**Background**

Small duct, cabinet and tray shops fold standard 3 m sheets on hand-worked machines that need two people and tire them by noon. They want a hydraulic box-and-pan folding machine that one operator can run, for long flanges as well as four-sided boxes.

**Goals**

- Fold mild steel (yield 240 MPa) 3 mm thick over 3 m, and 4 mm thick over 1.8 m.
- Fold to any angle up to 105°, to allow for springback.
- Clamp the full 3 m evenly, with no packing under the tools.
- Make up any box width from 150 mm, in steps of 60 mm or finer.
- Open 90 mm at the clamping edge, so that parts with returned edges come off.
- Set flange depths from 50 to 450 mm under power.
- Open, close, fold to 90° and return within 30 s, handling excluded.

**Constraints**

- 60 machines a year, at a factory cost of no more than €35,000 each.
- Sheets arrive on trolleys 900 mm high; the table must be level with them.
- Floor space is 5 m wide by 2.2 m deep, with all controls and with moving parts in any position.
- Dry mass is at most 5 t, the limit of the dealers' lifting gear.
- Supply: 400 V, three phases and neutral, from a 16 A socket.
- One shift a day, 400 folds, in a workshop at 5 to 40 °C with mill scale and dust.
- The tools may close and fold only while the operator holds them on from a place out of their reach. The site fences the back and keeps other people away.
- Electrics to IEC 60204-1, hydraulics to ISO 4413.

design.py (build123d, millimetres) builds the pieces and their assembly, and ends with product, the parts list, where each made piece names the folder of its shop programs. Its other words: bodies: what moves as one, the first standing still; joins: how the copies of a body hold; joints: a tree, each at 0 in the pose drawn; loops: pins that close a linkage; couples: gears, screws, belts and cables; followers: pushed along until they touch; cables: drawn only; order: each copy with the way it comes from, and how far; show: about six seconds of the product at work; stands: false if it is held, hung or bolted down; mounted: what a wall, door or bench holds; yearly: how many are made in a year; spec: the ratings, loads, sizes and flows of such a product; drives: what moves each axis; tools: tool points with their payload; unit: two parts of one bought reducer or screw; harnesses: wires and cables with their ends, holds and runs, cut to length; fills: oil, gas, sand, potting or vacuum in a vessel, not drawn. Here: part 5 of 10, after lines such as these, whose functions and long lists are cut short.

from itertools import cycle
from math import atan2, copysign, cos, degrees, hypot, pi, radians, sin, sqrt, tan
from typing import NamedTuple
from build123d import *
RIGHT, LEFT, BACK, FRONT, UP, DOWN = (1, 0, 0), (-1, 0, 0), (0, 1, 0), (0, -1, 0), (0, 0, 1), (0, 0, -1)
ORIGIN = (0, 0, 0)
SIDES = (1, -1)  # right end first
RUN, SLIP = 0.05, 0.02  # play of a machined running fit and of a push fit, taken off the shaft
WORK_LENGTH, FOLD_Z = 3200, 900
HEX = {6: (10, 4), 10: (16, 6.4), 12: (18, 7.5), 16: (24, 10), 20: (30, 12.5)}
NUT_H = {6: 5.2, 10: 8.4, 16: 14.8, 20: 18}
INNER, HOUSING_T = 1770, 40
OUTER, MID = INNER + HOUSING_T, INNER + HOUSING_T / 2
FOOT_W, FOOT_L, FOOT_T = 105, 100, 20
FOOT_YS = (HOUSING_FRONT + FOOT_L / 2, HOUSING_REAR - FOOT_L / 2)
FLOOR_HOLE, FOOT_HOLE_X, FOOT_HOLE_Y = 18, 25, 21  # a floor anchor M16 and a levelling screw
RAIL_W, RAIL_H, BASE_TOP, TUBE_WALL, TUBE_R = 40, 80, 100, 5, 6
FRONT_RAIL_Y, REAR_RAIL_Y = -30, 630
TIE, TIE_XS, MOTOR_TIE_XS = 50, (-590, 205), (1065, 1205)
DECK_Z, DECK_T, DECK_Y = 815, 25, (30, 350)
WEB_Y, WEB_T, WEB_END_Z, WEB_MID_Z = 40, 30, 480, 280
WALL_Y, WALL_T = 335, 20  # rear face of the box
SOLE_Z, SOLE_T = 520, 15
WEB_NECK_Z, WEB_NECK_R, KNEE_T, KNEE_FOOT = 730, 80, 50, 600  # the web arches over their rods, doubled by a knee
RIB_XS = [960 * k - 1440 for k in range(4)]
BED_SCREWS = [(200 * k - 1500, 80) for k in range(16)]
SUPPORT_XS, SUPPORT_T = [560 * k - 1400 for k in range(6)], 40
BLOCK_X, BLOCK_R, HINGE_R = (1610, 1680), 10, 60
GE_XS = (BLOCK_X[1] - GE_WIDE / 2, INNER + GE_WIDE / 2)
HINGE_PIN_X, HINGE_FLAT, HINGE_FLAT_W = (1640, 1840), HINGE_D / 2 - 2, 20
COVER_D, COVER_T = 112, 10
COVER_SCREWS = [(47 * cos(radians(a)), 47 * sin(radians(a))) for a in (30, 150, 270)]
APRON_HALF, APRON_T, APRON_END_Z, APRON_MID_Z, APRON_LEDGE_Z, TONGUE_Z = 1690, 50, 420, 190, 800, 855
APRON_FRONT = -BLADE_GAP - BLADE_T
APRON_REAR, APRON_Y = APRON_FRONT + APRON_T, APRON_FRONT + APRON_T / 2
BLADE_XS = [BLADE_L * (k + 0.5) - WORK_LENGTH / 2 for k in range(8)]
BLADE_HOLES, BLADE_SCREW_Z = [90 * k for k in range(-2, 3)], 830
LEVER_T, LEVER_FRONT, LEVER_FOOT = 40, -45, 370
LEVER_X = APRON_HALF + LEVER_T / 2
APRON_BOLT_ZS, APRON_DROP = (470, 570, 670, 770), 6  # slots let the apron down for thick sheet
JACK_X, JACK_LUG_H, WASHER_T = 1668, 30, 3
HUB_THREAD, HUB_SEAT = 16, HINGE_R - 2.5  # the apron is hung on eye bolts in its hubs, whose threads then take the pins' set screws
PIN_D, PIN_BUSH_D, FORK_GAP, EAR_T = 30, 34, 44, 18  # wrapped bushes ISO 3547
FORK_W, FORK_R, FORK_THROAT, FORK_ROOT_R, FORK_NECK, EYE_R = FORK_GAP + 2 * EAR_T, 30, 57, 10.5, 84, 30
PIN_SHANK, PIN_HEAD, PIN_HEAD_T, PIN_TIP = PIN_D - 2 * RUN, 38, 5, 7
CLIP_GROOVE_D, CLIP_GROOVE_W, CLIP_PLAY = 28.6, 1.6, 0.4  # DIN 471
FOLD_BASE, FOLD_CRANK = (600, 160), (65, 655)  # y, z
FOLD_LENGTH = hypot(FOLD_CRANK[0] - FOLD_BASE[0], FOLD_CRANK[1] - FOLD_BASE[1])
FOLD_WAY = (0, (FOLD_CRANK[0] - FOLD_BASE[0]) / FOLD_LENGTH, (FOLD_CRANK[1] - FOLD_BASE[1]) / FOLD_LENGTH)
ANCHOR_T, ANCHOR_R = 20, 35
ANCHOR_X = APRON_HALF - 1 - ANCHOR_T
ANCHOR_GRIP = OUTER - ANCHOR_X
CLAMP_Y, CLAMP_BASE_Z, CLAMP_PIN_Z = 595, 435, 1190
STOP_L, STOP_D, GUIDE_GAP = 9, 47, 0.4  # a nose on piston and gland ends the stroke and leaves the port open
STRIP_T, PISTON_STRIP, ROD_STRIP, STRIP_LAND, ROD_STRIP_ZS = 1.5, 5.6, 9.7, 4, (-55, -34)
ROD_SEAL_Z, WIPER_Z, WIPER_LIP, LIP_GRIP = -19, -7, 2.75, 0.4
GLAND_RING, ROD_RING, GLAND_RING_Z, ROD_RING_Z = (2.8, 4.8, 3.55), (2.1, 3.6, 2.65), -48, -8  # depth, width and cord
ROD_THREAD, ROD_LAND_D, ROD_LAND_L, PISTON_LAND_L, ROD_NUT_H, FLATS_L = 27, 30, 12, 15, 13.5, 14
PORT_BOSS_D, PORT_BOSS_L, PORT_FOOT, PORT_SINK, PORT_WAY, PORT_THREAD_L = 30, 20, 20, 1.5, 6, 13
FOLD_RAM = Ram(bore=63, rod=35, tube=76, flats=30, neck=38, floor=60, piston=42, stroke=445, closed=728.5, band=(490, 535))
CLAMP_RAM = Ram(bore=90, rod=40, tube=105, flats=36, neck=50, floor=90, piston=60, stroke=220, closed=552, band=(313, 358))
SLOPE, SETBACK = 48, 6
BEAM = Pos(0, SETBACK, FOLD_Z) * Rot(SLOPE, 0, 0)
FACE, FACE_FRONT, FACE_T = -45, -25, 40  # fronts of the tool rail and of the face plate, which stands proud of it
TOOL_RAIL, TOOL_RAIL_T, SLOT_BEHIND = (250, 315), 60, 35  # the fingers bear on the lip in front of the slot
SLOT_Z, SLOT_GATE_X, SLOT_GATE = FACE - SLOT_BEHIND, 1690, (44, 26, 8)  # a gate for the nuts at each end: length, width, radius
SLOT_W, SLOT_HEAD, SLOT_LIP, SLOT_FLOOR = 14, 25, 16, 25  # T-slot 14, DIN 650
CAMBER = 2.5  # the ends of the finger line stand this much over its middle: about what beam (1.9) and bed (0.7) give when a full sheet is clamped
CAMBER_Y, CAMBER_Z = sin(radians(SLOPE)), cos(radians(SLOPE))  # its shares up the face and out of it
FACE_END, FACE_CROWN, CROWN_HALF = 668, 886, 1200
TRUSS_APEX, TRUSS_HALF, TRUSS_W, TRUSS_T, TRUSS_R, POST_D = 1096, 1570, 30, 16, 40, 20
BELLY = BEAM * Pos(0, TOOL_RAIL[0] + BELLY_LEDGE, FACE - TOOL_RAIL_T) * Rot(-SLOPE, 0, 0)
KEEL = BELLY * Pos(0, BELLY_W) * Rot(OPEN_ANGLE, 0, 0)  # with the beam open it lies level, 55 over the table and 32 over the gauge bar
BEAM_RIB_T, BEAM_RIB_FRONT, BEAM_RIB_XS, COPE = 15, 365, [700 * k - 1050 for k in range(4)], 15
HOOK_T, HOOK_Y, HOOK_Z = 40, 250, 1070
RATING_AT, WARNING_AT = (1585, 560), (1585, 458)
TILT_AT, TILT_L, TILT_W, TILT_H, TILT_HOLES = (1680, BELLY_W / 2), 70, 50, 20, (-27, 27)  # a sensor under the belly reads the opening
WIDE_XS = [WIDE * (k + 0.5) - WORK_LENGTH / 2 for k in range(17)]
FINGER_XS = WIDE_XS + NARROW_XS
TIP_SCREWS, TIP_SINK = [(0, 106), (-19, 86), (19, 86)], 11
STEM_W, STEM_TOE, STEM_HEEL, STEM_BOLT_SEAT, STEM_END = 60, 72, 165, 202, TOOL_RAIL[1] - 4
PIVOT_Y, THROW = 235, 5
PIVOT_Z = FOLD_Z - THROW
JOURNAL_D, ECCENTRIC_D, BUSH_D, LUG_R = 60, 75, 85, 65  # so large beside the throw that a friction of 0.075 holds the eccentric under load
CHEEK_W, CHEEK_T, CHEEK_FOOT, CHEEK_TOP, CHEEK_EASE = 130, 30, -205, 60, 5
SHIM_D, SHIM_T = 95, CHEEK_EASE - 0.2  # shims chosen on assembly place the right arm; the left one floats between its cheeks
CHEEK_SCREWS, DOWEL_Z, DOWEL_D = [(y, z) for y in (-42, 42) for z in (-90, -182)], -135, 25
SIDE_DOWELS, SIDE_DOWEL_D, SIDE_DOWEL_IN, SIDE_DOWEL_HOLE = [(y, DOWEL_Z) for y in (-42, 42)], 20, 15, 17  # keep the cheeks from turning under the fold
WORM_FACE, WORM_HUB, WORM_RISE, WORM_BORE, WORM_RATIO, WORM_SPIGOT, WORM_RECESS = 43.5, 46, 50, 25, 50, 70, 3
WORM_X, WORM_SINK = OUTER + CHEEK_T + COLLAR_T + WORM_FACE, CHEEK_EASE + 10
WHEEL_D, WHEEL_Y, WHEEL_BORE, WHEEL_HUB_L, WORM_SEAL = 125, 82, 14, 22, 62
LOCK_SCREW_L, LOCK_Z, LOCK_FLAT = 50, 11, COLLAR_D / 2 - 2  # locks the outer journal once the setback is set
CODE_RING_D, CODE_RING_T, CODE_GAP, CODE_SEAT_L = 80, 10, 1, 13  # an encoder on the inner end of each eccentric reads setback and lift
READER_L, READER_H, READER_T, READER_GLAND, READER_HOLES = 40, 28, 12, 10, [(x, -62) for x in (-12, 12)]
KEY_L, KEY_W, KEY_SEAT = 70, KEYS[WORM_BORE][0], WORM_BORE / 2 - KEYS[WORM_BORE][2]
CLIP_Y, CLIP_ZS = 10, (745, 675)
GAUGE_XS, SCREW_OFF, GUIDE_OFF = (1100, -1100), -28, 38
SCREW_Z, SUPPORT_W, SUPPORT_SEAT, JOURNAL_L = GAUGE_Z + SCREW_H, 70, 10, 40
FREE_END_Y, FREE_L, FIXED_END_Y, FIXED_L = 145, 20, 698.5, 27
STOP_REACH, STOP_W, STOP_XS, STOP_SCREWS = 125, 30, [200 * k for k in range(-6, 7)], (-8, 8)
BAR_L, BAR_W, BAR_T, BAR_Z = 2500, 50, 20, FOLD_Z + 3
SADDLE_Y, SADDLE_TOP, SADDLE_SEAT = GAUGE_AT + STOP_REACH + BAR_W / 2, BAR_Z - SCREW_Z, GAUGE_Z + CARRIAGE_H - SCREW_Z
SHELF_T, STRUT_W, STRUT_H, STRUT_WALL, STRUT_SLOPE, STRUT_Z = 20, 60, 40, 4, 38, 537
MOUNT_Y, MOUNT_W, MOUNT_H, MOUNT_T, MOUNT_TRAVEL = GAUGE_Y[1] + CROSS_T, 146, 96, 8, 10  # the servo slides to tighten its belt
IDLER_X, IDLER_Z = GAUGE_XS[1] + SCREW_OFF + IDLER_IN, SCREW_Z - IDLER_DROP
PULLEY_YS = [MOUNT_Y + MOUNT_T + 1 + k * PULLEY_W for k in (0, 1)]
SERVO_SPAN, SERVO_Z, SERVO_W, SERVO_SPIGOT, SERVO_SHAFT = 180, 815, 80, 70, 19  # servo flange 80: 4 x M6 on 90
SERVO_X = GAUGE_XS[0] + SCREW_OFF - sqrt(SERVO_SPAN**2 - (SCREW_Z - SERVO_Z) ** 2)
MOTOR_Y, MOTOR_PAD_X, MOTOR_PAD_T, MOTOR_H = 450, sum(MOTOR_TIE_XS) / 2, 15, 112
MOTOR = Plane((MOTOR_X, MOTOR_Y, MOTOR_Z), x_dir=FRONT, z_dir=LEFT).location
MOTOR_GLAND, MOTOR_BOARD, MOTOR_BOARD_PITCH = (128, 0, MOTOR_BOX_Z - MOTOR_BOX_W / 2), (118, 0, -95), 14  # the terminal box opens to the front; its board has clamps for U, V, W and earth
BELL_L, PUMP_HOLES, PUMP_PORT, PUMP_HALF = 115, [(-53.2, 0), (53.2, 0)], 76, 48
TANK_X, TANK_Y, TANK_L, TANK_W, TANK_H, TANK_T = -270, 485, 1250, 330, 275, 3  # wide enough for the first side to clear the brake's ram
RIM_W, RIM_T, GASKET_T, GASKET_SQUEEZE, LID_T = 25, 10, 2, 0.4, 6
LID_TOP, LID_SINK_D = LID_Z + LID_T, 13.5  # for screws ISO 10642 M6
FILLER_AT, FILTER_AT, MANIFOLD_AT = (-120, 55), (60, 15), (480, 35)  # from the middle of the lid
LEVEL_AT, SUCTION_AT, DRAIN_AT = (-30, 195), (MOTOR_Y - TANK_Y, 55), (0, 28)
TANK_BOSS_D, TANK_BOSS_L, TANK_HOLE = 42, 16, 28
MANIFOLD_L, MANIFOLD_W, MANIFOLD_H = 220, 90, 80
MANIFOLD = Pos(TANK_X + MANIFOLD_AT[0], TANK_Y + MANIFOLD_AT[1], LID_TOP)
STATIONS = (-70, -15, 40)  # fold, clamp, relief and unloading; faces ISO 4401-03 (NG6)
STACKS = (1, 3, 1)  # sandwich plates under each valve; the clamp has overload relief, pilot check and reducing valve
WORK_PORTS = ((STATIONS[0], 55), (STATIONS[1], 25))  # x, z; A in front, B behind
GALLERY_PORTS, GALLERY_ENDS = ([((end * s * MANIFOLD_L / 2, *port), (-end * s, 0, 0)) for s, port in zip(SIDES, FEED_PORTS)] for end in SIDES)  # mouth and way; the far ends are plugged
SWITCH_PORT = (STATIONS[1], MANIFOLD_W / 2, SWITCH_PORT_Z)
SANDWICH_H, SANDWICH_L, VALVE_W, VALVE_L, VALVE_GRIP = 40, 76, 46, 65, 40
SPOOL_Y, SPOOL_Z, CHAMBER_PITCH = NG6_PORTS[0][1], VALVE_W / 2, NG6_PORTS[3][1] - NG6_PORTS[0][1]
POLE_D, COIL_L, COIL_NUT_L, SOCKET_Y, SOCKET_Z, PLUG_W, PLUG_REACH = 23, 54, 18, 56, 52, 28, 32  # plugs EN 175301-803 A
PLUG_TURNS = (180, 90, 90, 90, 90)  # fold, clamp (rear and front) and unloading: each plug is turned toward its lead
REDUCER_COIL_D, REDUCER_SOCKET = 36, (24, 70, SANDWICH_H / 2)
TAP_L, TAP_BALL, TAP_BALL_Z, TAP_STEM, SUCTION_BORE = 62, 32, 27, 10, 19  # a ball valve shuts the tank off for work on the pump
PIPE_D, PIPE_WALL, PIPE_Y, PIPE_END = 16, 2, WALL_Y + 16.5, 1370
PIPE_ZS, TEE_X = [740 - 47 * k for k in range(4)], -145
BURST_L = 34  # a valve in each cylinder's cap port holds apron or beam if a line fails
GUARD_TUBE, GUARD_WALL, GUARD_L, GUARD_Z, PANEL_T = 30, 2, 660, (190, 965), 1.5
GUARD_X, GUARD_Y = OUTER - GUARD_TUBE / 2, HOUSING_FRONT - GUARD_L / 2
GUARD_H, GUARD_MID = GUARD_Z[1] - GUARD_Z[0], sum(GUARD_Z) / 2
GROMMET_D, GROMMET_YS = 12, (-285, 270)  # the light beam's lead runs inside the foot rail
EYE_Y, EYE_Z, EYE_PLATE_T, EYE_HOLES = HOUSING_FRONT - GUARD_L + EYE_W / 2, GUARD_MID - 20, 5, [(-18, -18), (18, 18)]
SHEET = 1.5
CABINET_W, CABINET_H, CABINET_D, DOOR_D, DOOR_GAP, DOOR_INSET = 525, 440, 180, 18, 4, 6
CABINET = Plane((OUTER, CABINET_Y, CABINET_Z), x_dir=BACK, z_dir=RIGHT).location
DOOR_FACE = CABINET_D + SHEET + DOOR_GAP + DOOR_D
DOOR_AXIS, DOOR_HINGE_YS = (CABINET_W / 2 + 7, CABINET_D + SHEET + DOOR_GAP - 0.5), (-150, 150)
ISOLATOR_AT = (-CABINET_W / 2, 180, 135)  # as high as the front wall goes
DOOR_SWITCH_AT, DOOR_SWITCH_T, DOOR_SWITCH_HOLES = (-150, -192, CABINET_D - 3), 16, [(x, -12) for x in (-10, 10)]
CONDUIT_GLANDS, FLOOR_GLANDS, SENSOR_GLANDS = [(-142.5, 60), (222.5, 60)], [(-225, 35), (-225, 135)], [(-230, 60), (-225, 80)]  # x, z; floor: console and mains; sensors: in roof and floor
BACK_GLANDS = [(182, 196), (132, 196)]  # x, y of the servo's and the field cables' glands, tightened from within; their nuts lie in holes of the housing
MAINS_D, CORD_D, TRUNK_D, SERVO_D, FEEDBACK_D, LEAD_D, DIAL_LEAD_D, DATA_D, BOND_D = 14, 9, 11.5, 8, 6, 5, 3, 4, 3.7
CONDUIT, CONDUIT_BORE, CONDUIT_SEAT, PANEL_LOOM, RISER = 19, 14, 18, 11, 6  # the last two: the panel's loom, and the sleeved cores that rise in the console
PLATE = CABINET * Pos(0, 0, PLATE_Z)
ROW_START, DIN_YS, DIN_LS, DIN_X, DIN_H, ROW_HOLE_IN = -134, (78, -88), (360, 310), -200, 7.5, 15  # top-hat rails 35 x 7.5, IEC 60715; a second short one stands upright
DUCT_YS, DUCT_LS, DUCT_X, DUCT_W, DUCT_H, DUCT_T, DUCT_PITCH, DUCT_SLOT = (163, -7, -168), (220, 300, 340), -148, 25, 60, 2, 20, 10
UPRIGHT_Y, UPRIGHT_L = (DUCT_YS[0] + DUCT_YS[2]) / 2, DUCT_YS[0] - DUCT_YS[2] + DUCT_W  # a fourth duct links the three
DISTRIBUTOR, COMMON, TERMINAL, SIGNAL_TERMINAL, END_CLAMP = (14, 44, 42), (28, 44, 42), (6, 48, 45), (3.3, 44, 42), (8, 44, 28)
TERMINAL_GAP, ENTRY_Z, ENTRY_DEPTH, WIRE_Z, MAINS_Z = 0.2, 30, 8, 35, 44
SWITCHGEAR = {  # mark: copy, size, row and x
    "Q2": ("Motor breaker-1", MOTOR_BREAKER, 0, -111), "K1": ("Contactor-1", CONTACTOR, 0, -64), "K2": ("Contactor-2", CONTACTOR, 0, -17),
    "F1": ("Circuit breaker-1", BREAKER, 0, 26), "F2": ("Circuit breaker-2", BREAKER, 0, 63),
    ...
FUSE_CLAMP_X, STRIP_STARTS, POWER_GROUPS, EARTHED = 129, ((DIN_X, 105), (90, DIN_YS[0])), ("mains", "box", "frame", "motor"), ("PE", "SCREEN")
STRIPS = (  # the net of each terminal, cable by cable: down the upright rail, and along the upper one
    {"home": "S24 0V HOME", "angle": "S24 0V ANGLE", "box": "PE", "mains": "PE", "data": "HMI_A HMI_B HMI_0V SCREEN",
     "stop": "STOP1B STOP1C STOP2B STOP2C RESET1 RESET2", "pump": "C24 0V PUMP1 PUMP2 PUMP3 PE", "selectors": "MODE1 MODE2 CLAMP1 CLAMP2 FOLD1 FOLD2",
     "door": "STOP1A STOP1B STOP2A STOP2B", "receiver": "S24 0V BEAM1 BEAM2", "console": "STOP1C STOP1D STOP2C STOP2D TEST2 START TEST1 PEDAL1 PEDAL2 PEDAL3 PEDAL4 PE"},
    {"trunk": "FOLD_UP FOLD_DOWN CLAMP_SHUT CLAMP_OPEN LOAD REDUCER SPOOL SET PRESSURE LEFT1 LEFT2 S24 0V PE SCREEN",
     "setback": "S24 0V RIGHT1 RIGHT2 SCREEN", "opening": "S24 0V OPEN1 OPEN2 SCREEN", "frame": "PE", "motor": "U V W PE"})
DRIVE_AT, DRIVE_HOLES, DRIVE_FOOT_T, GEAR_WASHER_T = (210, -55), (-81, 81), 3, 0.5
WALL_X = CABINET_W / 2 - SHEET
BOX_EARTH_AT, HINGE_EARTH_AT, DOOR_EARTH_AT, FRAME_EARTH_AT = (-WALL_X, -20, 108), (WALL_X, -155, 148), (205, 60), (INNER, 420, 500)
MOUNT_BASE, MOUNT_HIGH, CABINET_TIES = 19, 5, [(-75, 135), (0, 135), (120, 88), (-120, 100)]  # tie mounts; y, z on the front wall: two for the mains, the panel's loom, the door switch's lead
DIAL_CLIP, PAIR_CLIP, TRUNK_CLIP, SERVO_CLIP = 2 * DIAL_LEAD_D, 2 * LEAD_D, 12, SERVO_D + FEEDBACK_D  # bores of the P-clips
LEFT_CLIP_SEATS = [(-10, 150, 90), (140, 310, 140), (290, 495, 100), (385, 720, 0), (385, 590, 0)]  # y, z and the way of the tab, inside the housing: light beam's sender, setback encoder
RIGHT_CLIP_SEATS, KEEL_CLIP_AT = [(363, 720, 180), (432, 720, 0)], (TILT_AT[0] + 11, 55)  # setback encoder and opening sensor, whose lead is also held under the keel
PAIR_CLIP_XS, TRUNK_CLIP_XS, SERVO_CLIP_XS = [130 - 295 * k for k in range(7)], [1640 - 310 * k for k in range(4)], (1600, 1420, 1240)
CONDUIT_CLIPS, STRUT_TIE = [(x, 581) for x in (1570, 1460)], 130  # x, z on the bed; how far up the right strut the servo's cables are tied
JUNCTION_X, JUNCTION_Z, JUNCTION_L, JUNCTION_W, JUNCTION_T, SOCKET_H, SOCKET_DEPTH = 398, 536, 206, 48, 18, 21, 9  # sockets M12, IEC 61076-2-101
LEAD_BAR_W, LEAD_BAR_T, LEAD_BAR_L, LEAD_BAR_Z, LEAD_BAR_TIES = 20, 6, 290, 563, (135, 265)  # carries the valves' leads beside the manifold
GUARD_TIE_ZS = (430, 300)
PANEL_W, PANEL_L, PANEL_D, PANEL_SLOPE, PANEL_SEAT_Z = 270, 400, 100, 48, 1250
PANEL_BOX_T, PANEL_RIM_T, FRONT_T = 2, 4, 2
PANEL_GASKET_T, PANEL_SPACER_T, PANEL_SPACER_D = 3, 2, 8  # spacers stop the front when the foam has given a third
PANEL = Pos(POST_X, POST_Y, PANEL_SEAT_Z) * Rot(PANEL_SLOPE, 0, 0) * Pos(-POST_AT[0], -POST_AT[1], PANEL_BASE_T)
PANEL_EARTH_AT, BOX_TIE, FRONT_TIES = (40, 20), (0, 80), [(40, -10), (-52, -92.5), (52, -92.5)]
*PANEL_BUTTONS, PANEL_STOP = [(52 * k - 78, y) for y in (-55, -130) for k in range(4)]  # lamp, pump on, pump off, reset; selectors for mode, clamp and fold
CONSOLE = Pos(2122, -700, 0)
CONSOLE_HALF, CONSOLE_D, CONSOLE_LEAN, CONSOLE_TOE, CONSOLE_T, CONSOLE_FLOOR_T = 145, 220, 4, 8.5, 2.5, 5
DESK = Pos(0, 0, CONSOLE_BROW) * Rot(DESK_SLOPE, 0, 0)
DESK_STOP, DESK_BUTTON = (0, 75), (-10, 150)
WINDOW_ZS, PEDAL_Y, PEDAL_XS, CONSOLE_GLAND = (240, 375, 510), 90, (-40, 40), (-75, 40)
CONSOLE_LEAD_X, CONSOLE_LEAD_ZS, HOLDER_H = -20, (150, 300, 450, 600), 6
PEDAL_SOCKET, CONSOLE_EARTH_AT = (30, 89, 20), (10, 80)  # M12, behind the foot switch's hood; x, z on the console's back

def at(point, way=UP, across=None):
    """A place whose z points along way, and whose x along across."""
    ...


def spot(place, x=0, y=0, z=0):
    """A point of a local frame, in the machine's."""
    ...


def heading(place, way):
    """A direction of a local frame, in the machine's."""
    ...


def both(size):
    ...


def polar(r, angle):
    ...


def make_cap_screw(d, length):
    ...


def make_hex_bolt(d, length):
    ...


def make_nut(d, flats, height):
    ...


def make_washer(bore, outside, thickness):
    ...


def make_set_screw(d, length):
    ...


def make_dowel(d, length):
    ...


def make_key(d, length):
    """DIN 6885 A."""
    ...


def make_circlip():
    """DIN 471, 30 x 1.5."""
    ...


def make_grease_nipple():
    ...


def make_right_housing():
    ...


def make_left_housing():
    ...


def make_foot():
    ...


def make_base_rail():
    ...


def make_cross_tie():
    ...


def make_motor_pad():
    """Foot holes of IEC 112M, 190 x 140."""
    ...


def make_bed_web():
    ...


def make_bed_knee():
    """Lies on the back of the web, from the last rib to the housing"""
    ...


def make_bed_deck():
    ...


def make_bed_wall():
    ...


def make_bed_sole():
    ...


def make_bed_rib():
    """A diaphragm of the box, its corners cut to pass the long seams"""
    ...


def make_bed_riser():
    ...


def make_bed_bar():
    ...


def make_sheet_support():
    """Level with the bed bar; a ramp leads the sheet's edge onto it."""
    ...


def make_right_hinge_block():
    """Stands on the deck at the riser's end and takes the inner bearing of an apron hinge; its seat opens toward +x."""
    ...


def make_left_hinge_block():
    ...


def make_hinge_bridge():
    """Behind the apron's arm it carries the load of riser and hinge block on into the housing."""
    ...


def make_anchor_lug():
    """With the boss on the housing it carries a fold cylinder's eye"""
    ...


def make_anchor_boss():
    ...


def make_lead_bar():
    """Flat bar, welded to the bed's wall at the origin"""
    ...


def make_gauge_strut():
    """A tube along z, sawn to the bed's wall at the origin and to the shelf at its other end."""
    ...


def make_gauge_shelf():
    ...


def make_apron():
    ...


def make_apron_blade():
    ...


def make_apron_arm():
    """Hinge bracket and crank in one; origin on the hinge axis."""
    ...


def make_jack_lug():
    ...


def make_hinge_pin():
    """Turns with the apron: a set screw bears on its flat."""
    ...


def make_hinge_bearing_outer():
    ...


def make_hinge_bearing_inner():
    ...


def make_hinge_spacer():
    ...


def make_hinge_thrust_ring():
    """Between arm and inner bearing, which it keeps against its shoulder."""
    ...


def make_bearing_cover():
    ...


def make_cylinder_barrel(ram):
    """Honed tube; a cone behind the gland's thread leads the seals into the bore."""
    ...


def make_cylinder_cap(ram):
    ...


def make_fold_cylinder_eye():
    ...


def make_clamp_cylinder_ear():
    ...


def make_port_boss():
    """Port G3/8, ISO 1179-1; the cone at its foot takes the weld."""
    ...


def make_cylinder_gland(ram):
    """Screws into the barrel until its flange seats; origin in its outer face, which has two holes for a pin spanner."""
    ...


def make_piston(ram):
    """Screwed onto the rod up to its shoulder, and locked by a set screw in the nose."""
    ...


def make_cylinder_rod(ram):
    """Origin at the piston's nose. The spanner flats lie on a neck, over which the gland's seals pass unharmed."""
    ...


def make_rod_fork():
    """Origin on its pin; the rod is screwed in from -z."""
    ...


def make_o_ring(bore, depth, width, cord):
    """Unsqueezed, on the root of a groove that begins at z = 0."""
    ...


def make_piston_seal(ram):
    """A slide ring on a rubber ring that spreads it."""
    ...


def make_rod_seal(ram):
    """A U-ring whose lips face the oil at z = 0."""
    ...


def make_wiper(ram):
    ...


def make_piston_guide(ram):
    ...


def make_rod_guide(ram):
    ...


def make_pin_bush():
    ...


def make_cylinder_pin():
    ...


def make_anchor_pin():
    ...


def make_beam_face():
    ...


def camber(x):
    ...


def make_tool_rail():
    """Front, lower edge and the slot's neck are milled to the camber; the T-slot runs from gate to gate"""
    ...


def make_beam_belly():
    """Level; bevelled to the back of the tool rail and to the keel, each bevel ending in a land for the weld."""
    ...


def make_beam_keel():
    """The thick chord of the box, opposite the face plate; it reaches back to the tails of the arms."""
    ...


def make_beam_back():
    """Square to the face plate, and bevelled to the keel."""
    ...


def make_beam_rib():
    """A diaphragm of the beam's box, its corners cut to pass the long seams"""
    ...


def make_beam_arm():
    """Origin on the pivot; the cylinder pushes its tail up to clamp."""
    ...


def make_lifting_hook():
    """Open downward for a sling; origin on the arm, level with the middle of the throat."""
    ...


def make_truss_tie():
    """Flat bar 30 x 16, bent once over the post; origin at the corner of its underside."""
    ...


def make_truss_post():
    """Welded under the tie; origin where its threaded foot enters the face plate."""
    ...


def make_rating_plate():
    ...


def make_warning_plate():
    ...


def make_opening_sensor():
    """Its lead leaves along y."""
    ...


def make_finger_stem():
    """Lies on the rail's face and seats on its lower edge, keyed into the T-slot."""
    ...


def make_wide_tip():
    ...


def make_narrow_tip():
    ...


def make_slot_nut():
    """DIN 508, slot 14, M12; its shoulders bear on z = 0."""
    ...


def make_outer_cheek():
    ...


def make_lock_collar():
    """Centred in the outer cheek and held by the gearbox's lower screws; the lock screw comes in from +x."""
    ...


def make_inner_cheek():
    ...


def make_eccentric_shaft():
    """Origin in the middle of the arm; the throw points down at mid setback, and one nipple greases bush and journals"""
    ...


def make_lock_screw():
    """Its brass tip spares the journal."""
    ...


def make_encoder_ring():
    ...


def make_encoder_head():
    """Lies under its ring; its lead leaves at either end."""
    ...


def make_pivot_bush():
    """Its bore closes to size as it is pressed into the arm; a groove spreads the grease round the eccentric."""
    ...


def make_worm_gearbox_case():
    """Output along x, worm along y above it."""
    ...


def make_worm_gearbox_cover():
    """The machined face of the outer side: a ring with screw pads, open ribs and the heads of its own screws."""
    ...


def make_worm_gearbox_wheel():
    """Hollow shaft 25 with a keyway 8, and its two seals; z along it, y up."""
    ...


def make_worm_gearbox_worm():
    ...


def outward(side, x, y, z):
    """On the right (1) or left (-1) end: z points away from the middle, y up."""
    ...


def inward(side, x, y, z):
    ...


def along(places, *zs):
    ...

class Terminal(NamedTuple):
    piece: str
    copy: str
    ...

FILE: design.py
def terminal_strips(starts):
    """The terminals side by side on their rails, each with its side entry toward a duct, and the places of the clamps at each strip's ends."""
    terminals, clamps = [], []
    for strip, (start, cables) in enumerate(zip(starts, STRIPS)):
        x = 0
        for cable, nets in cables.items():
            size, pieces = (TERMINAL, ("Terminal", "Earth terminal")) if cable in POWER_GROUPS else (SIGNAL_TERMINAL, ("Signal terminal", "Signal earth terminal"))
            for net in nets.split():
                piece = pieces[net in EARTHED]
                copy = f"{piece}-{1 + sum(t.piece == piece for t in terminals)}"
                terminals.append(Terminal(piece, copy, size, start * Pos(x + TERMINAL_GAP + size[0] / 2, 0) * Rot(0, 0, 0 if strip else 180), strip, cable, net))
                x += size[0] + TERMINAL_GAP
        clamps += [start * Pos(-END_CLAMP[0] / 2, 0), start * Pos(x + TERMINAL_GAP + END_CLAMP[0] / 2, 0)]
    return terminals, clamps


FLIP = Rot(180, 0, 0)
FEET = [at((s * (INNER - 5 + FOOT_W / 2), y, 0), UP, (s, 0, 0)) for s in SIDES for y in FOOT_YS]
KNEES = [at((0, WEB_Y + WEB_T + KNEE_T / 2, 0), UP, (s, 0, 0)) for s in SIDES]
FOLD_BARRELS = [at((s * LEVER_X, *FOLD_BASE), FOLD_WAY, (-s, 0, 0)) for s in SIDES]
CLAMP_BARRELS = [at((s * MID, CLAMP_Y, CLAMP_BASE_Z), UP, (-s, 0, 0)) for s in SIDES]
FOLD_FORKS, CLAMP_FORKS = along(FOLD_BARRELS, FOLD_LENGTH), along(CLAMP_BARRELS, CLAMP_PIN_Z - CLAMP_BASE_Z)
FOLD_PISTONS, CLAMP_PISTONS = along(FOLD_FORKS, FOLD_RAM.floor - FOLD_RAM.closed), along(CLAMP_FORKS, CLAMP_RAM.floor - CLAMP_RAM.closed)
FOLD_GLANDS, CLAMP_GLANDS = along(FOLD_BARRELS, FOLD_RAM.top), along(CLAMP_BARRELS, CLAMP_RAM.top)
PORT_BOSSES = [barrel * at(port, RIGHT, UP) for ram, barrels in ((FOLD_RAM, FOLD_BARRELS), (CLAMP_RAM, CLAMP_BARRELS)) for barrel in barrels for port in ram.ports]
BEND_TURNS = [s * angle for angles in ((0, 110), (55, 195)) for s in SIDES for angle in angles]  # from the rod's way toward the front
PORT_SEATS = along(PORT_BOSSES, PORT_BOSS_L)
HOSE_BENDS = [seat * Pos(0, 0, rise) * Rot(0, 0, -angle) for seat, rise, angle in zip(PORT_SEATS, 4 * (BURST_L, 0), BEND_TURNS)]
PIN_BUSHES = [outward(s, *seat) for seat in ((APRON_HALF, *FOLD_BASE), (APRON_HALF, *FOLD_CRANK), (INNER, CLAMP_Y, CLAMP_BASE_Z), (INNER, CLAMP_Y, CLAMP_PIN_Z)) for s in SIDES]
CYLINDER_PINS = [place for s in SIDES for place in (outward(s, LEVER_X - FORK_W / 2, *FOLD_CRANK), inward(s, MID + FORK_W / 2, CLAMP_Y, CLAMP_BASE_Z), inward(s, MID + FORK_W / 2, CLAMP_Y, CLAMP_PIN_Z))]
ANCHOR_PINS = [inward(s, OUTER, *FOLD_BASE) for s in SIDES]
TRUSS_FOOT = BEAM * at((0, FACE_CROWN, FACE_FRONT - FACE_T / 2), BACK, RIGHT)
FINGER_SEATS = [Pos(x, SETBACK, FOLD_Z + camber(x)) * Rot(0, -degrees(8 * CAMBER * x / WORK_LENGTH**2), 0) * Rot(SLOPE, 0, 0) for x in FINGER_XS]
TILT = BELLY * at((*TILT_AT, 0), DOWN, LEFT)
PIVOTS = [outward(s, MID, PIVOT_Y, FOLD_Z) for s in SIDES]
READERS = [inward(s, INNER - CHEEK_T, PIVOT_Y, FOLD_Z) for s in SIDES]
CODE_RINGS = [at(spot(reader, z=CODE_GAP), heading(reader, UP), BACK) for reader in READERS]
COLLARS = [at((s * (OUTER + CHEEK_T), PIVOT_Y, FOLD_Z), (s, 0, 0), BACK) for s in SIDES]
NIPPLES = [*[pin * at((0, 0, -PIN_HEAD_T), DOWN) for pin in CYLINDER_PINS], *[pin * Pos(0, 0, ANCHOR_GRIP + PIN_TIP) for pin in ANCHOR_PINS],
           *along(READERS, CODE_SEAT_L)]
HANDWHEELS = [at((s * WORM_X, PIVOT_Y + WHEEL_Y, FOLD_Z + WORM_RISE), BACK, DOWN) for s in SIDES]
SENSOR_CLIPS = [outward(1, OUTER, CLIP_Y, z) for z in CLIP_ZS]
RIGHT_CLIPS, LEFT_CLIPS = ([at((s * INNER, y, z), (-s, 0, 0), (0, *polar(1, angle))) for y, z, angle in seats] for s, seats in zip(SIDES, (RIGHT_CLIP_SEATS, LEFT_CLIP_SEATS)))

PAIR_CLIPS, TRUNK_CLIPS, SERVO_CLIPS = ([at((x, WALL_Y, SOLE_Z), BACK, tab) for x in xs] for xs, tab in ((PAIR_CLIP_XS, UP), (TRUNK_CLIP_XS, UP), (SERVO_CLIP_XS, DOWN)))
MOTOR_CLIPS, KEEL_CLIP = [at((x, WALL_Y, z), BACK, UP) for x, z in CONDUIT_CLIPS], KEEL * at((*KEEL_CLIP_AT, 0), DOWN, RIGHT)
CLIPS = {  # bore and places of each size
    "Cable clip": (DIAL_CLIP, SENSOR_CLIPS), "Lead clip": (LEAD_D, [*RIGHT_CLIPS, *LEFT_CLIPS, KEEL_CLIP]), "Pair clip": (PAIR_CLIP, PAIR_CLIPS),
    "Trunk clip": (TRUNK_CLIP, TRUNK_CLIPS), "Servo clip": (SERVO_CLIP, SERVO_CLIPS), "Loom clip": (CONDUIT, MOTOR_CLIPS)}
LEAD_BAR, STRUT = Pos(JUNCTION_X, WALL_Y, LEAD_BAR_Z), at((GAUGE_XS[0], WALL_Y, STRUT_Z), (0, *polar(1, STRUT_SLOPE)), RIGHT)
JUNCTION = at((JUNCTION_X, WALL_Y, JUNCTION_Z), BACK, RIGHT)
GUARDS = [Pos(s * GUARD_X, GUARD_Y, GUARD_MID) for s in SIDES]
EYES = [at((s * (GUARD_X - GUARD_TUBE / 2), EYE_Y, EYE_Z), (-s, 0, 0), FRONT) for s in SIDES]
GROMMETS = {s: [guard * at((0, y, z - GUARD_H / 2), way) for y, z, way in zip(GROMMET_YS, (GUARD_TUBE, 0), (UP, DOWN))] for s, guard in zip(SIDES, GUARDS)}
SADDLES = [Pos(x + SCREW_OFF, SADDLE_Y, SCREW_Z) for x in GAUGE_XS]
STOP_SEATS = [at((x + dx, SADDLE_Y + BAR_W / 2, BAR_Z + BAR_T / 2), BACK) for x in STOP_XS for dx in STOP_SCREWS]
BALL_SCREWS = [at((x + SCREW_OFF, FIXED_END_Y - FIXED_L / 2, SCREW_Z), BACK, UP) for x in GAUGE_XS]
BUFFERS = [at((x + SCREW_OFF, y, SCREW_Z), way) for x in GAUGE_XS for y, way in ((FREE_END_Y + FREE_L / 2, BACK), (FIXED_END_Y - FIXED_L / 2, FRONT))]
SCREW_PULLEYS = [at((GAUGE_XS[i] + SCREW_OFF, PULLEY_YS[1], SCREW_Z), way, UP) for i, way in ((0, FRONT), (0, BACK), (1, BACK))]
IDLER = at((IDLER_X, PULLEY_YS[1], IDLER_Z), BACK, UP)
SERVO_PULLEY = at((SERVO_X, PULLEY_YS[0], SERVO_Z), BACK, UP)
SERVO = at((SERVO_X, MOUNT_Y, SERVO_Z), BACK, RIGHT)
PUMP = MOTOR * Pos(0, 0, BELL_L)
TANK, LID = Pos(TANK_X, TANK_Y, BASE_TOP), Pos(TANK_X, TANK_Y, LID_TOP)
TANK_PORTS = [TANK * at((s * TANK_L / 2, *port), (s, 0, 0)) for s, port in zip(SIDES, (SUCTION_AT, DRAIN_AT))]
STRAINER_BOSS = TANK_PORTS[0] * Pos(0, 0, -TANK_T) * FLIP
FILLER_BOSS = LID * Pos(*FILLER_AT, -LID_T) * FLIP
VALVE_SEATS = [MANIFOLD * Pos(x, 0, MANIFOLD_H) for x in STATIONS]
CHECK_SEAT, REDUCER_SEAT = along(VALVE_SEATS[1:2], SANDWICH_H, 2 * SANDWICH_H)
VALVES = [seat * Pos(0, 0, plates * SANDWICH_H) for seat, plates in zip(VALVE_SEATS, STACKS)]
SPOOLS = [valve * at((0, 0, SPOOL_Z), BACK) for valve in VALVES]
COILS = [valve * at(ORIGIN, UP, (s, 0, 0)) for valve, ends in zip(VALVES, (SIDES, SIDES, (-1,))) for s in ends]
VALVE_PLUGS = [Pos(spot(coil, 0, SOCKET_Y, SOCKET_Z)) * Rot(0, 0, angle) for coil, angle in zip(COILS, PLUG_TURNS)]
REDUCER_PLUG = REDUCER_SEAT * at(REDUCER_SOCKET, RIGHT, UP)
PRESSURE_SWITCH = MANIFOLD * at(SWITCH_PORT, BACK, RIGHT)
TEES = [at((TEE_X, PIPE_Y, z), BACK, RIGHT) for z in PIPE_ZS]
UNIONS = [at((s * PIPE_END, PIPE_Y, z), (s, 0, 0), UP) for s in SIDES for z in PIPE_ZS]
WORK_ELBOWS = [MANIFOLD * at((x, s * MANIFOLD_W / 2, z), (0, s, 0), LEFT) for x, z in WORK_PORTS[::-1] for s in SIDES]
PUMP_ELBOW = PUMP * at((0, PUMP_HALF, PUMP_PORT), BACK, UP)
FEED_STUDS = [*[MANIFOLD * at(start, -Vector(way)) for start, way in GALLERY_PORTS], LID * at((FILTER_AT[0] + 50, FILTER_AT[1], 22), RIGHT)]
SUCTION_ELBOW, SUCTION_VALVE = PUMP * at((0, -PUMP_HALF, PUMP_PORT), FRONT, UP), at(spot(TANK_PORTS[0], z=TANK_BOSS_L), RIGHT, UP)
SUCTION_BALL, SUCTION_STUD = along([SUCTION_VALVE], TAP_BALL_Z, TAP_L)
DOOR = CABINET * Pos(0, 0, DOOR_FACE)
DOOR_HINGES = [CABINET * Pos(DOOR_AXIS[0], y, DOOR_AXIS[1]) for y in DOOR_HINGE_YS]
PANEL_GLAND, PUMP_GLAND, CONSOLE_CORD_GLAND, MAINS_GLAND = (CABINET * at((x, s * CABINET_H / 2, z), (0, s, 0)) for s, holes in zip(SIDES, (CONDUIT_GLANDS, FLOOR_GLANDS)) for x, z in holes)
SERVO_GLAND, FIELD_GLAND = (CABINET * Pos(x, y, SHEET) for x, y in BACK_GLANDS)
MOTOR_BOX_GLAND = MOTOR * at(MOTOR_GLAND, DOWN, BACK)
GEAR = {mark: PLATE * Pos(x, DIN_YS[row]) for mark, (_, _, row, x) in SWITCHGEAR.items()}
UPRIGHT = Rot(0, 0, -90)  # x downward, y toward the ducts
RAILS, DUCTS = ([PLATE * Pos(ROW_START + length / 2, y) for y, length in zip(ys, lengths)] for ys, lengths in ((DIN_YS, DIN_LS), (DUCT_YS, DUCT_LS)))
UPRIGHT_RAIL, UPRIGHT_DUCT = PLATE * Pos(DIN_X, 0) * UPRIGHT, PLATE * Pos(DUCT_X, UPRIGHT_Y) * UPRIGHT
TERMINALS, STRIP_CLAMPS = terminal_strips([PLATE * Pos(*STRIP_STARTS[0]) * UPRIGHT, PLATE * Pos(*STRIP_STARTS[1])])
DRIVE_SEAT = PLATE * Pos(*DRIVE_AT)
DIAL_GLAND, LIGHT_GLAND = (CABINET * at((x, s * CABINET_H / 2, z), (0, s, 0)) for s, (x, z) in zip(SIDES, SENSOR_GLANDS))
ISOLATOR, DOOR_SWITCH = CABINET * at(ISOLATOR_AT, LEFT, UP), CABINET * Pos(*DOOR_SWITCH_AT)
CONSOLE_CLAMPS = [CONSOLE * at((CONSOLE_LEAD_X, CONSOLE_D - CONSOLE_T, z), FRONT, UP) for z in CONSOLE_LEAD_ZS]
CORD_GLAND = CONSOLE * at((CONSOLE_GLAND[0], CONSOLE_D, CONSOLE_GLAND[1]), BACK)
GLAND_WALLS = [*[(gland, SHEET) for gland in (PANEL_GLAND, PUMP_GLAND, CONSOLE_CORD_GLAND, MAINS_GLAND)], (CORD_GLAND, CONSOLE_T)]
PANEL_FACE = PANEL * Pos(0, 0, PANEL_D + PANEL_RIM_T + PANEL_SPACER_T + FRONT_T)
STOPS = [PANEL_FACE * Pos(*PANEL_STOP), CONSOLE * DESK * Pos(*DESK_STOP)]
LAMP, *BUTTONS = [PANEL_FACE * Pos(*b) for b in PANEL_BUTTONS] + [CONSOLE * DESK * Pos(*DESK_BUTTON)]
FOOT_SWITCH = CONSOLE * Pos(0, PEDAL_Y, CONSOLE_FLOOR_T)
PEDALS = [FOOT_SWITCH * Pos(x, 35, 24) for x in PEDAL_XS]
EARTH_STUDS = [  # cabinet, door, frame, cabinet at the hinge, panel box, console; each lug points along x
    CABINET * at(BOX_EARTH_AT, RIGHT, BACK), DOOR * at((*DOOR_EARTH_AT, -SHEET), DOWN, FRONT), at(FRAME_EARTH_AT, LEFT, UP), CABINET * at(HINGE_EARTH_AT, LEFT, BACK),
    PANEL * at((*PANEL_EARTH_AT, PANEL_BOX_T), UP, BACK), CONSOLE * at((CONSOLE_EARTH_AT[0], CONSOLE_D - CONSOLE_T, CONSOLE_EARTH_AT[1]), FRONT, LEFT)]
TIE_MOUNTS = [  # four in the cabinet, one in the panel box, three behind its front, two on each guard
    *[CABINET * at((-WALL_X, y, z), RIGHT, BACK) for y, z in CABINET_TIES], PANEL * Pos(*BOX_TIE, PANEL_BOX_T), *[PANEL_FACE * at((x, y, -FRONT_T), DOWN, RIGHT) for x, y in FRONT_TIES],
    *[at((s * (GUARD_X + 10 - PANEL_T / 2), GUARD_Y + GROMMET_YS[0], z), (-s, 0, 0), DOWN) for s in SIDES for z in GUARD_TIE_ZS]]


def each(piece, places):
    return [place * piece for place in places]


if __name__ == "__main__":
    assembly = Compound(children=[
        Pos(INNER, 0, 0) * make_right_housing(),  # Right housing-1
        Pos(-INNER, 0, 0) * make_left_housing(),  # Left housing-1
        *each(make_foot(), FEET),  # Foot
        *each(make_set_screw(16, 25), [foot * Pos(FOOT_HOLE_X, FOOT_HOLE_Y, 25) for foot in FEET]),  # Levelling screw
        *each(make_base_rail(), [Pos(0, y, BASE_TOP - RAIL_H / 2) for y in (FRONT_RAIL_Y, REAR_RAIL_Y)]),  # Base rail
        *each(make_cross_tie(), [Pos(x, (FRONT_RAIL_Y + REAR_RAIL_Y) / 2, BASE_TOP - TIE / 2) for x in TIE_XS + MOTOR_TIE_XS]),  # Cross tie
        Pos(MOTOR_PAD_X, MOTOR_Y, BASE_TOP) * make_motor_pad(),  # Motor pad-1
        Pos(0, WEB_Y, 0) * make_bed_web(),  # Bed web-1
        *each(make_bed_knee(), KNEES),  # Bed knee
        Pos(0, 0, DECK_Z) * make_bed_deck(),  # Bed deck-1
        Pos(0, WALL_Y, 0) * make_bed_wall(),  # Bed wall-1
        Pos(0, 0, SOLE_Z) * make_bed_sole(),  # Bed sole-1
        *each(make_bed_rib(), [Pos(x, 0, 0) for x in RIB_XS]),  # Bed rib
        Pos(0, 0, DECK_Z) * make_bed_riser(),  # Bed riser-1
        Pos(0, 0, FOLD_Z) * make_bed_bar(),  # Bed bar-1
        *each(make_cap_screw(12, 35), [Pos(x, y, FOLD_Z - 14) for x, y in BED_SCREWS]),  # Bed bar screw
        *each(make_sheet_support(), [Pos(x, 0, DECK_Z) for x in SUPPORT_XS]),  # Sheet support
        Pos(sum(BLOCK_X) / 2, 0, FOLD_Z) * make_right_hinge_block(),  # Right hinge block-1
        Pos(-sum(BLOCK_X) / 2, 0, FOLD_Z) * make_left_hinge_block(),  # Left hinge block-1
        *each(make_hinge_bridge(), [Pos(s * (BLOCK_X[1] + INNER) / 2, 0, DECK_Z) for s in SIDES]),  # Hinge bridge
        *each(make_anchor_lug(), [Pos(s * (ANCHOR_X + ANCHOR_T / 2), *FOLD_BASE) for s in SIDES]),  # Anchor lug
        *each(make_anchor_boss(), [inward(s, INNER, *FOLD_BASE) for s in SIDES]),  # Anchor boss
        *each(make_gauge_strut(), [at((x, WALL_Y, STRUT_Z), (0, *polar(1, STRUT_SLOPE)), RIGHT) for x in GAUGE_XS]),  # Gauge strut
        *each(make_gauge_shelf(), [Pos(x, 0, DECK_Z) for x in GAUGE_XS]),  # Gauge shelf
        LEAD_BAR * make_lead_bar(),  # Lead bar-1

        Pos(0, APRON_FRONT, 0) * make_apron(),  # Apron-1
        *each(make_apron_blade(), [Pos(x, APRON_FRONT, FOLD_Z) for x in BLADE_XS]),  # Apron blade
        *each(make_cap_screw(10, 30), [at((x + dx, APRON_FRONT + 12, BLADE_SCREW_Z), FRONT) for x in BLADE_XS for dx in BLADE_HOLES]),  # Blade screw
        *each(make_apron_arm(), [Pos(s * LEVER_X, 0, FOLD_Z) for s in SIDES]),  # Apron arm
        *each(make_washer(21, 37, WASHER_T), [outward(s, APRON_HALF + LEVER_T, APRON_Y, z) for s in SIDES for z in APRON_BOLT_ZS]),  # Apron washer
        *each(make_hex_bolt(20, 70), [outward(s, APRON_HALF + LEVER_T + WASHER_T, APRON_Y, z) for s in SIDES for z in APRON_BOLT_ZS]),  # Apron bolt
        *each(make_jack_lug(), [Pos(s * JACK_X, APRON_Y, LEVER_FOOT) for s in SIDES]),  # Jack lug
        *each(make_hex_bolt(16, 90), [at((s * JACK_X, APRON_Y, APRON_END_Z - 90), DOWN) for s in SIDES]),  # Jack screw
        *each(make_nut(16, 24, NUT_H[16]), [at((s * JACK_X, APRON_Y, LEVER_FOOT), DOWN) for s in SIDES]),  # Jack nut
        *each(make_hinge_pin(), [at((s * HINGE_PIN_X[0], 0, FOLD_Z), (s, 0, 0), UP) for s in SIDES]),  # Hinge pin
        *each(make_set_screw(HUB_THREAD, 35), [Pos(s * LEVER_X, 0, FOLD_Z + HINGE_FLAT + 35) for s in SIDES]),  # Hinge set screw
        *each(make_hinge_bearing_outer(), [outward(s, x, 0, FOLD_Z) for s in SIDES for x in GE_XS]),  # Hinge bearing outer ring
        *each(make_hinge_bearing_inner(), [outward(s, x, 0, FOLD_Z) for s in SIDES for x in GE_XS]),  # Hinge bearing inner ring
        *each(make_hinge_spacer(), [outward(s, APRON_HALF + LEVER_T, 0, FOLD_Z) for s in SIDES]),  # Hinge spacer
        *each(make_hinge_thrust_ring(), [inward(s, APRON_HALF, 0, FOLD_Z) for s in SIDES]),  # Hinge thrust ring
        *each(make_bearing_cover(), [outward(s, OUTER, 0, FOLD_Z) for s in SIDES]),  # Bearing cover
        *each(make_cap_screw(6, 16), [outward(s, OUTER + COVER_T - 6.5, y, FOLD_Z + z) for s in SIDES for y, z in COVER_SCREWS]),  # Bearing cover screw

        *each(make_cylinder_barrel(FOLD_RAM), FOLD_BARRELS),  # Fold cylinder barrel
        *each(make_cylinder_cap(FOLD_RAM), FOLD_BARRELS),  # Fold cylinder cap
        *each(make_fold_cylinder_eye(), FOLD_BARRELS),  # Fold cylinder eye
        *each(make_cylinder_gland(FOLD_RAM), FOLD_GLANDS),  # Fold cylinder gland
        *each(make_o_ring(FOLD_RAM.bore, *GLAND_RING), along(FOLD_GLANDS, GLAND_RING_Z)),  # Fold gland O-ring
        *each(make_rod_guide(FOLD_RAM), along(FOLD_GLANDS, *ROD_STRIP_ZS)),  # Fold rod guide strip
        *each(make_rod_seal(FOLD_RAM), along(FOLD_GLANDS, ROD_SEAL_Z)),  # Fold rod seal
        *each(make_wiper(FOLD_RAM), along(FOLD_GLANDS, WIPER_Z)),  # Fold rod wiper
        *each(make_cylinder_rod(FOLD_RAM), FOLD_PISTONS),  # Fold cylinder rod
        *each(make_piston(FOLD_RAM), FOLD_PISTONS),  # Fold piston
        *each(make_piston_seal(FOLD_RAM), along(FOLD_PISTONS, FOLD_RAM.seal)),  # Fold piston seal
        *each(make_piston_guide(FOLD_RAM), along(FOLD_PISTONS, *FOLD_RAM.strips)),  # Fold piston guide strip
        *each(make_cylinder_barrel(CLAMP_RAM), CLAMP_BARRELS),  # Clamp cylinder barrel
        *each(make_cylinder_cap(CLAMP_RAM), CLAMP_BARRELS),  # Clamp cylinder cap
        *each(make_clamp_cylinder_ear(), [place * Pos(x, 0) for place in CLAMP_BARRELS for x in both(FORK_GAP + EAR_T)]),  # Clamp cylinder ear
        *each(make_cylinder_gland(CLAMP_RAM), CLAMP_GLANDS),  # Clamp cylinder gland
        *each(make_o_ring(CLAMP_RAM.bore, *GLAND_RING), along(CLAMP_GLANDS, GLAND_RING_Z)),  # Clamp gland O-ring
        *each(make_rod_guide(CLAMP_RAM), along(CLAMP_GLANDS, *ROD_STRIP_ZS)),  # Clamp rod guide strip
        *each(make_rod_seal(CLAMP_RAM), along(CLAMP_GLANDS, ROD_SEAL_Z)),  # Clamp rod seal
        *each(make_wiper(CLAMP_RAM), along(CLAMP_GLANDS, WIPER_Z)),  # Clamp rod wiper
        *each(make_cylinder_rod(CLAMP_RAM), CLAMP_PISTONS),  # Clamp cylinder rod
        *each(make_piston(CLAMP_RAM), CLAMP_PISTONS),  # Clamp piston
        *each(make_piston_seal(CLAMP_RAM), along(CLAMP_PISTONS, CLAMP_RAM.seal)),  # Clamp piston seal
        *each(make_piston_guide(CLAMP_RAM), along(CLAMP_PISTONS, *CLAMP_RAM.strips)),  # Clamp piston guide strip
        *each(make_port_boss(), PORT_BOSSES),  # Port boss
        *each(make_o_ring(ROD_LAND_D, *ROD_RING), along(FOLD_PISTONS, FOLD_RAM.piston + ROD_RING_Z) + along(CLAMP_PISTONS, CLAMP_RAM.piston + ROD_RING_Z)),  # Rod O-ring
        *each(make_set_screw(4, 10), [place * at((0, -STOP_D / 2, STOP_L / 2), FRONT) for place in FOLD_PISTONS + CLAMP_PISTONS]),  # Piston set screw
        *each(make_nut(ROD_THREAD, 41, ROD_NUT_H), along(FOLD_FORKS + CLAMP_FORKS, -FORK_NECK - ROD_NUT_H)),  # Rod nut
        *each(make_rod_fork(), FOLD_FORKS + CLAMP_FORKS),  # Rod fork
        *each(make_pin_bush(), PIN_BUSHES),  # Pin bush
        *each(make_cylinder_pin(), CYLINDER_PINS),  # Cylinder pin
        *each(make_anchor_pin(), ANCHOR_PINS),  # Anchor pin

        *each(make_circlip(), [place * Pos(0, 0, grip + CLIP_PLAY + RUN) for places, grip in ((CYLINDER_PINS, FORK_W), (ANCHOR_PINS, ANCHOR_GRIP)) for place in places]),  # Circlip
        *each(make_grease_nipple(), NIPPLES),  # Grease nipple

        BEAM * Pos(0, 0, FACE_FRONT) * make_beam_face(),  # Beam face-1
        BEAM * Pos(0, TOOL_RAIL[0], SLOT_Z) * make_tool_rail(),  # Tool rail-1
        BELLY * make_beam_belly(),  # Beam belly-1
        KEEL * make_beam_keel(),  # Beam keel-1
        BEAM * make_beam_back(),  # Beam back-1
        *each(make_beam_rib(), [BEAM * Pos(x, 0, 0) for x in BEAM_RIB_XS]),  # Beam rib
        *each(make_beam_arm(), [Pos(s * MID, PIVOT_Y, PIVOT_Z) for s in SIDES]),  # Beam arm
        *each(make_lifting_hook(), [at((s * OUTER, HOOK_Y, HOOK_Z), UP, (s, 0, 0)) for s in SIDES]),  # Lifting hook
        BEAM * Pos(0, TRUSS_APEX, FACE_FRONT - (FACE_T - TRUSS_W) / 2) * make_truss_tie(),  # Truss tie-1
        TRUSS_FOOT * make_truss_post(),  # Truss post-1
        TRUSS_FOOT * make_nut(POST_D, HEX[POST_D][0], NUT_H[POST_D]),  # Crowning nut-1
        BEAM * Pos(*RATING_AT, FACE_FRONT) * make_rating_plate(),  # Rating plate-1
        BEAM * Pos(*WARNING_AT, FACE_FRONT) * make_warning_plate(),  # Warning plate-1
        TILT * make_opening_sensor(),  # Opening sensor-1
        *each(make_cap_screw(5, 30), [TILT * Pos(x, 0, TILT_H) for x in TILT_HOLES]),  # Opening sensor screw
        *each(make_finger_stem(), FINGER_SEATS),  # Finger stem
        *each(make_wide_tip(), FINGER_SEATS[:len(WIDE_XS)]),  # Wide tip
        *each(make_narrow_tip(), FINGER_SEATS[len(WIDE_XS):]),  # Narrow tip
        *each(make_cap_screw(10, 20), [seat * Pos(x, y, -TIP_SINK) for seat in FINGER_SEATS for x, y in TIP_SCREWS]),  # Tip screw
        *each(make_slot_nut(), [seat * at((0, TOOL_RAIL[0] + SLOT_LIP - CAMBER_Y * camber(x), SLOT_Z), BACK, RIGHT) for seat, x in zip(FINGER_SEATS, FINGER_XS)]),  # T-nut
        *each(make_cap_screw(12, 70), [seat * at((0, STEM_BOLT_SEAT, SLOT_Z), FRONT) for seat in FINGER_SEATS]),  # Stem bolt

        *each(make_pivot_bush(), [outward(s, INNER, PIVOT_Y, PIVOT_Z) for s in SIDES]),  # Pivot bush
        *each(make_eccentric_shaft(), PIVOTS),  # Eccentric shaft
        *each(make_key(WORM_BORE, KEY_L), [Pos(s * WORM_X, PIVOT_Y, FOLD_Z + KEY_SEAT) for s in SIDES]),  # Eccentric key
        *each(make_outer_cheek(), [outward(s, OUTER, PIVOT_Y, FOLD_Z) for s in SIDES]),  # Outer cheek
        *each(make_inner_cheek(), [inward(s, INNER, PIVOT_Y, FOLD_Z) for s in SIDES]),  # Inner cheek
        *each(make_cap_screw(16, 80), [outward(s, OUTER + CHEEK_T - 16, PIVOT_Y + y, FOLD_Z + z) for s in SIDES for y, z in CHEEK_SCREWS]),  # Cheek screw
        *each(make_dowel(DOWEL_D, HOUSING_T + 2 * CHEEK_T), [outward(s, INNER - CHEEK_T, PIVOT_Y, FOLD_Z + DOWEL_Z) for s in SIDES]),  # Cheek dowel
        *each(make_dowel(SIDE_DOWEL_D, HOUSING_T + 2 * SIDE_DOWEL_IN), [outward(s, INNER - SIDE_DOWEL_IN, PIVOT_Y + y, FOLD_Z + z) for s in SIDES for y, z in SIDE_DOWELS]),  # Side dowel
        *each(make_washer(ECCENTRIC_D, SHIM_D, SHIM_T), [outward(1, INNER - CHEEK_EASE, PIVOT_Y, PIVOT_Z), inward(1, OUTER + CHEEK_EASE, PIVOT_Y, PIVOT_Z)]),  # Pivot shim
        *each(make_lock_collar(), COLLARS),  # Lock collar
        *each(make_lock_screw(), [collar * at(((JOURNAL_D - RUN) / 2 + LOCK_SCREW_L, 0, LOCK_Z), RIGHT) for collar in COLLARS]),  # Setback lock screw
        *each(make_encoder_ring(), CODE_RINGS),  # Setback encoder ring
        *each(make_set_screw(4, 10), [ring * at(((JOURNAL_D - RUN) / 2 + 10, 0, CODE_RING_T / 2), RIGHT) for ring in CODE_RINGS]),  # Encoder set screw
        *each(make_encoder_head(), READERS),  # Setback encoder head
        *each(make_cap_screw(4, 20), [reader * Pos(x, y, READER_T) for reader in READERS for x, y in READER_HOLES]),  # Encoder head screw
        *each(make_worm_gearbox_case(), [Pos(s * WORM_X, PIVOT_Y, FOLD_Z) for s in SIDES]),  # Worm gearbox case
        *each(make_worm_gearbox_cover(), [outward(s, WORM_X + WORM_FACE, PIVOT_Y, FOLD_Z) for s in SIDES]),  # Worm gearbox cover
        *each(make_worm_gearbox_wheel(), [outward(s, WORM_X, PIVOT_Y, FOLD_Z) for s in SIDES]),  # Worm gearbox wheel
        *each(make_worm_gearbox_worm(), [place * Pos(0, 0, -WHEEL_Y) for place in HANDWHEELS]),  # Worm gearbox worm
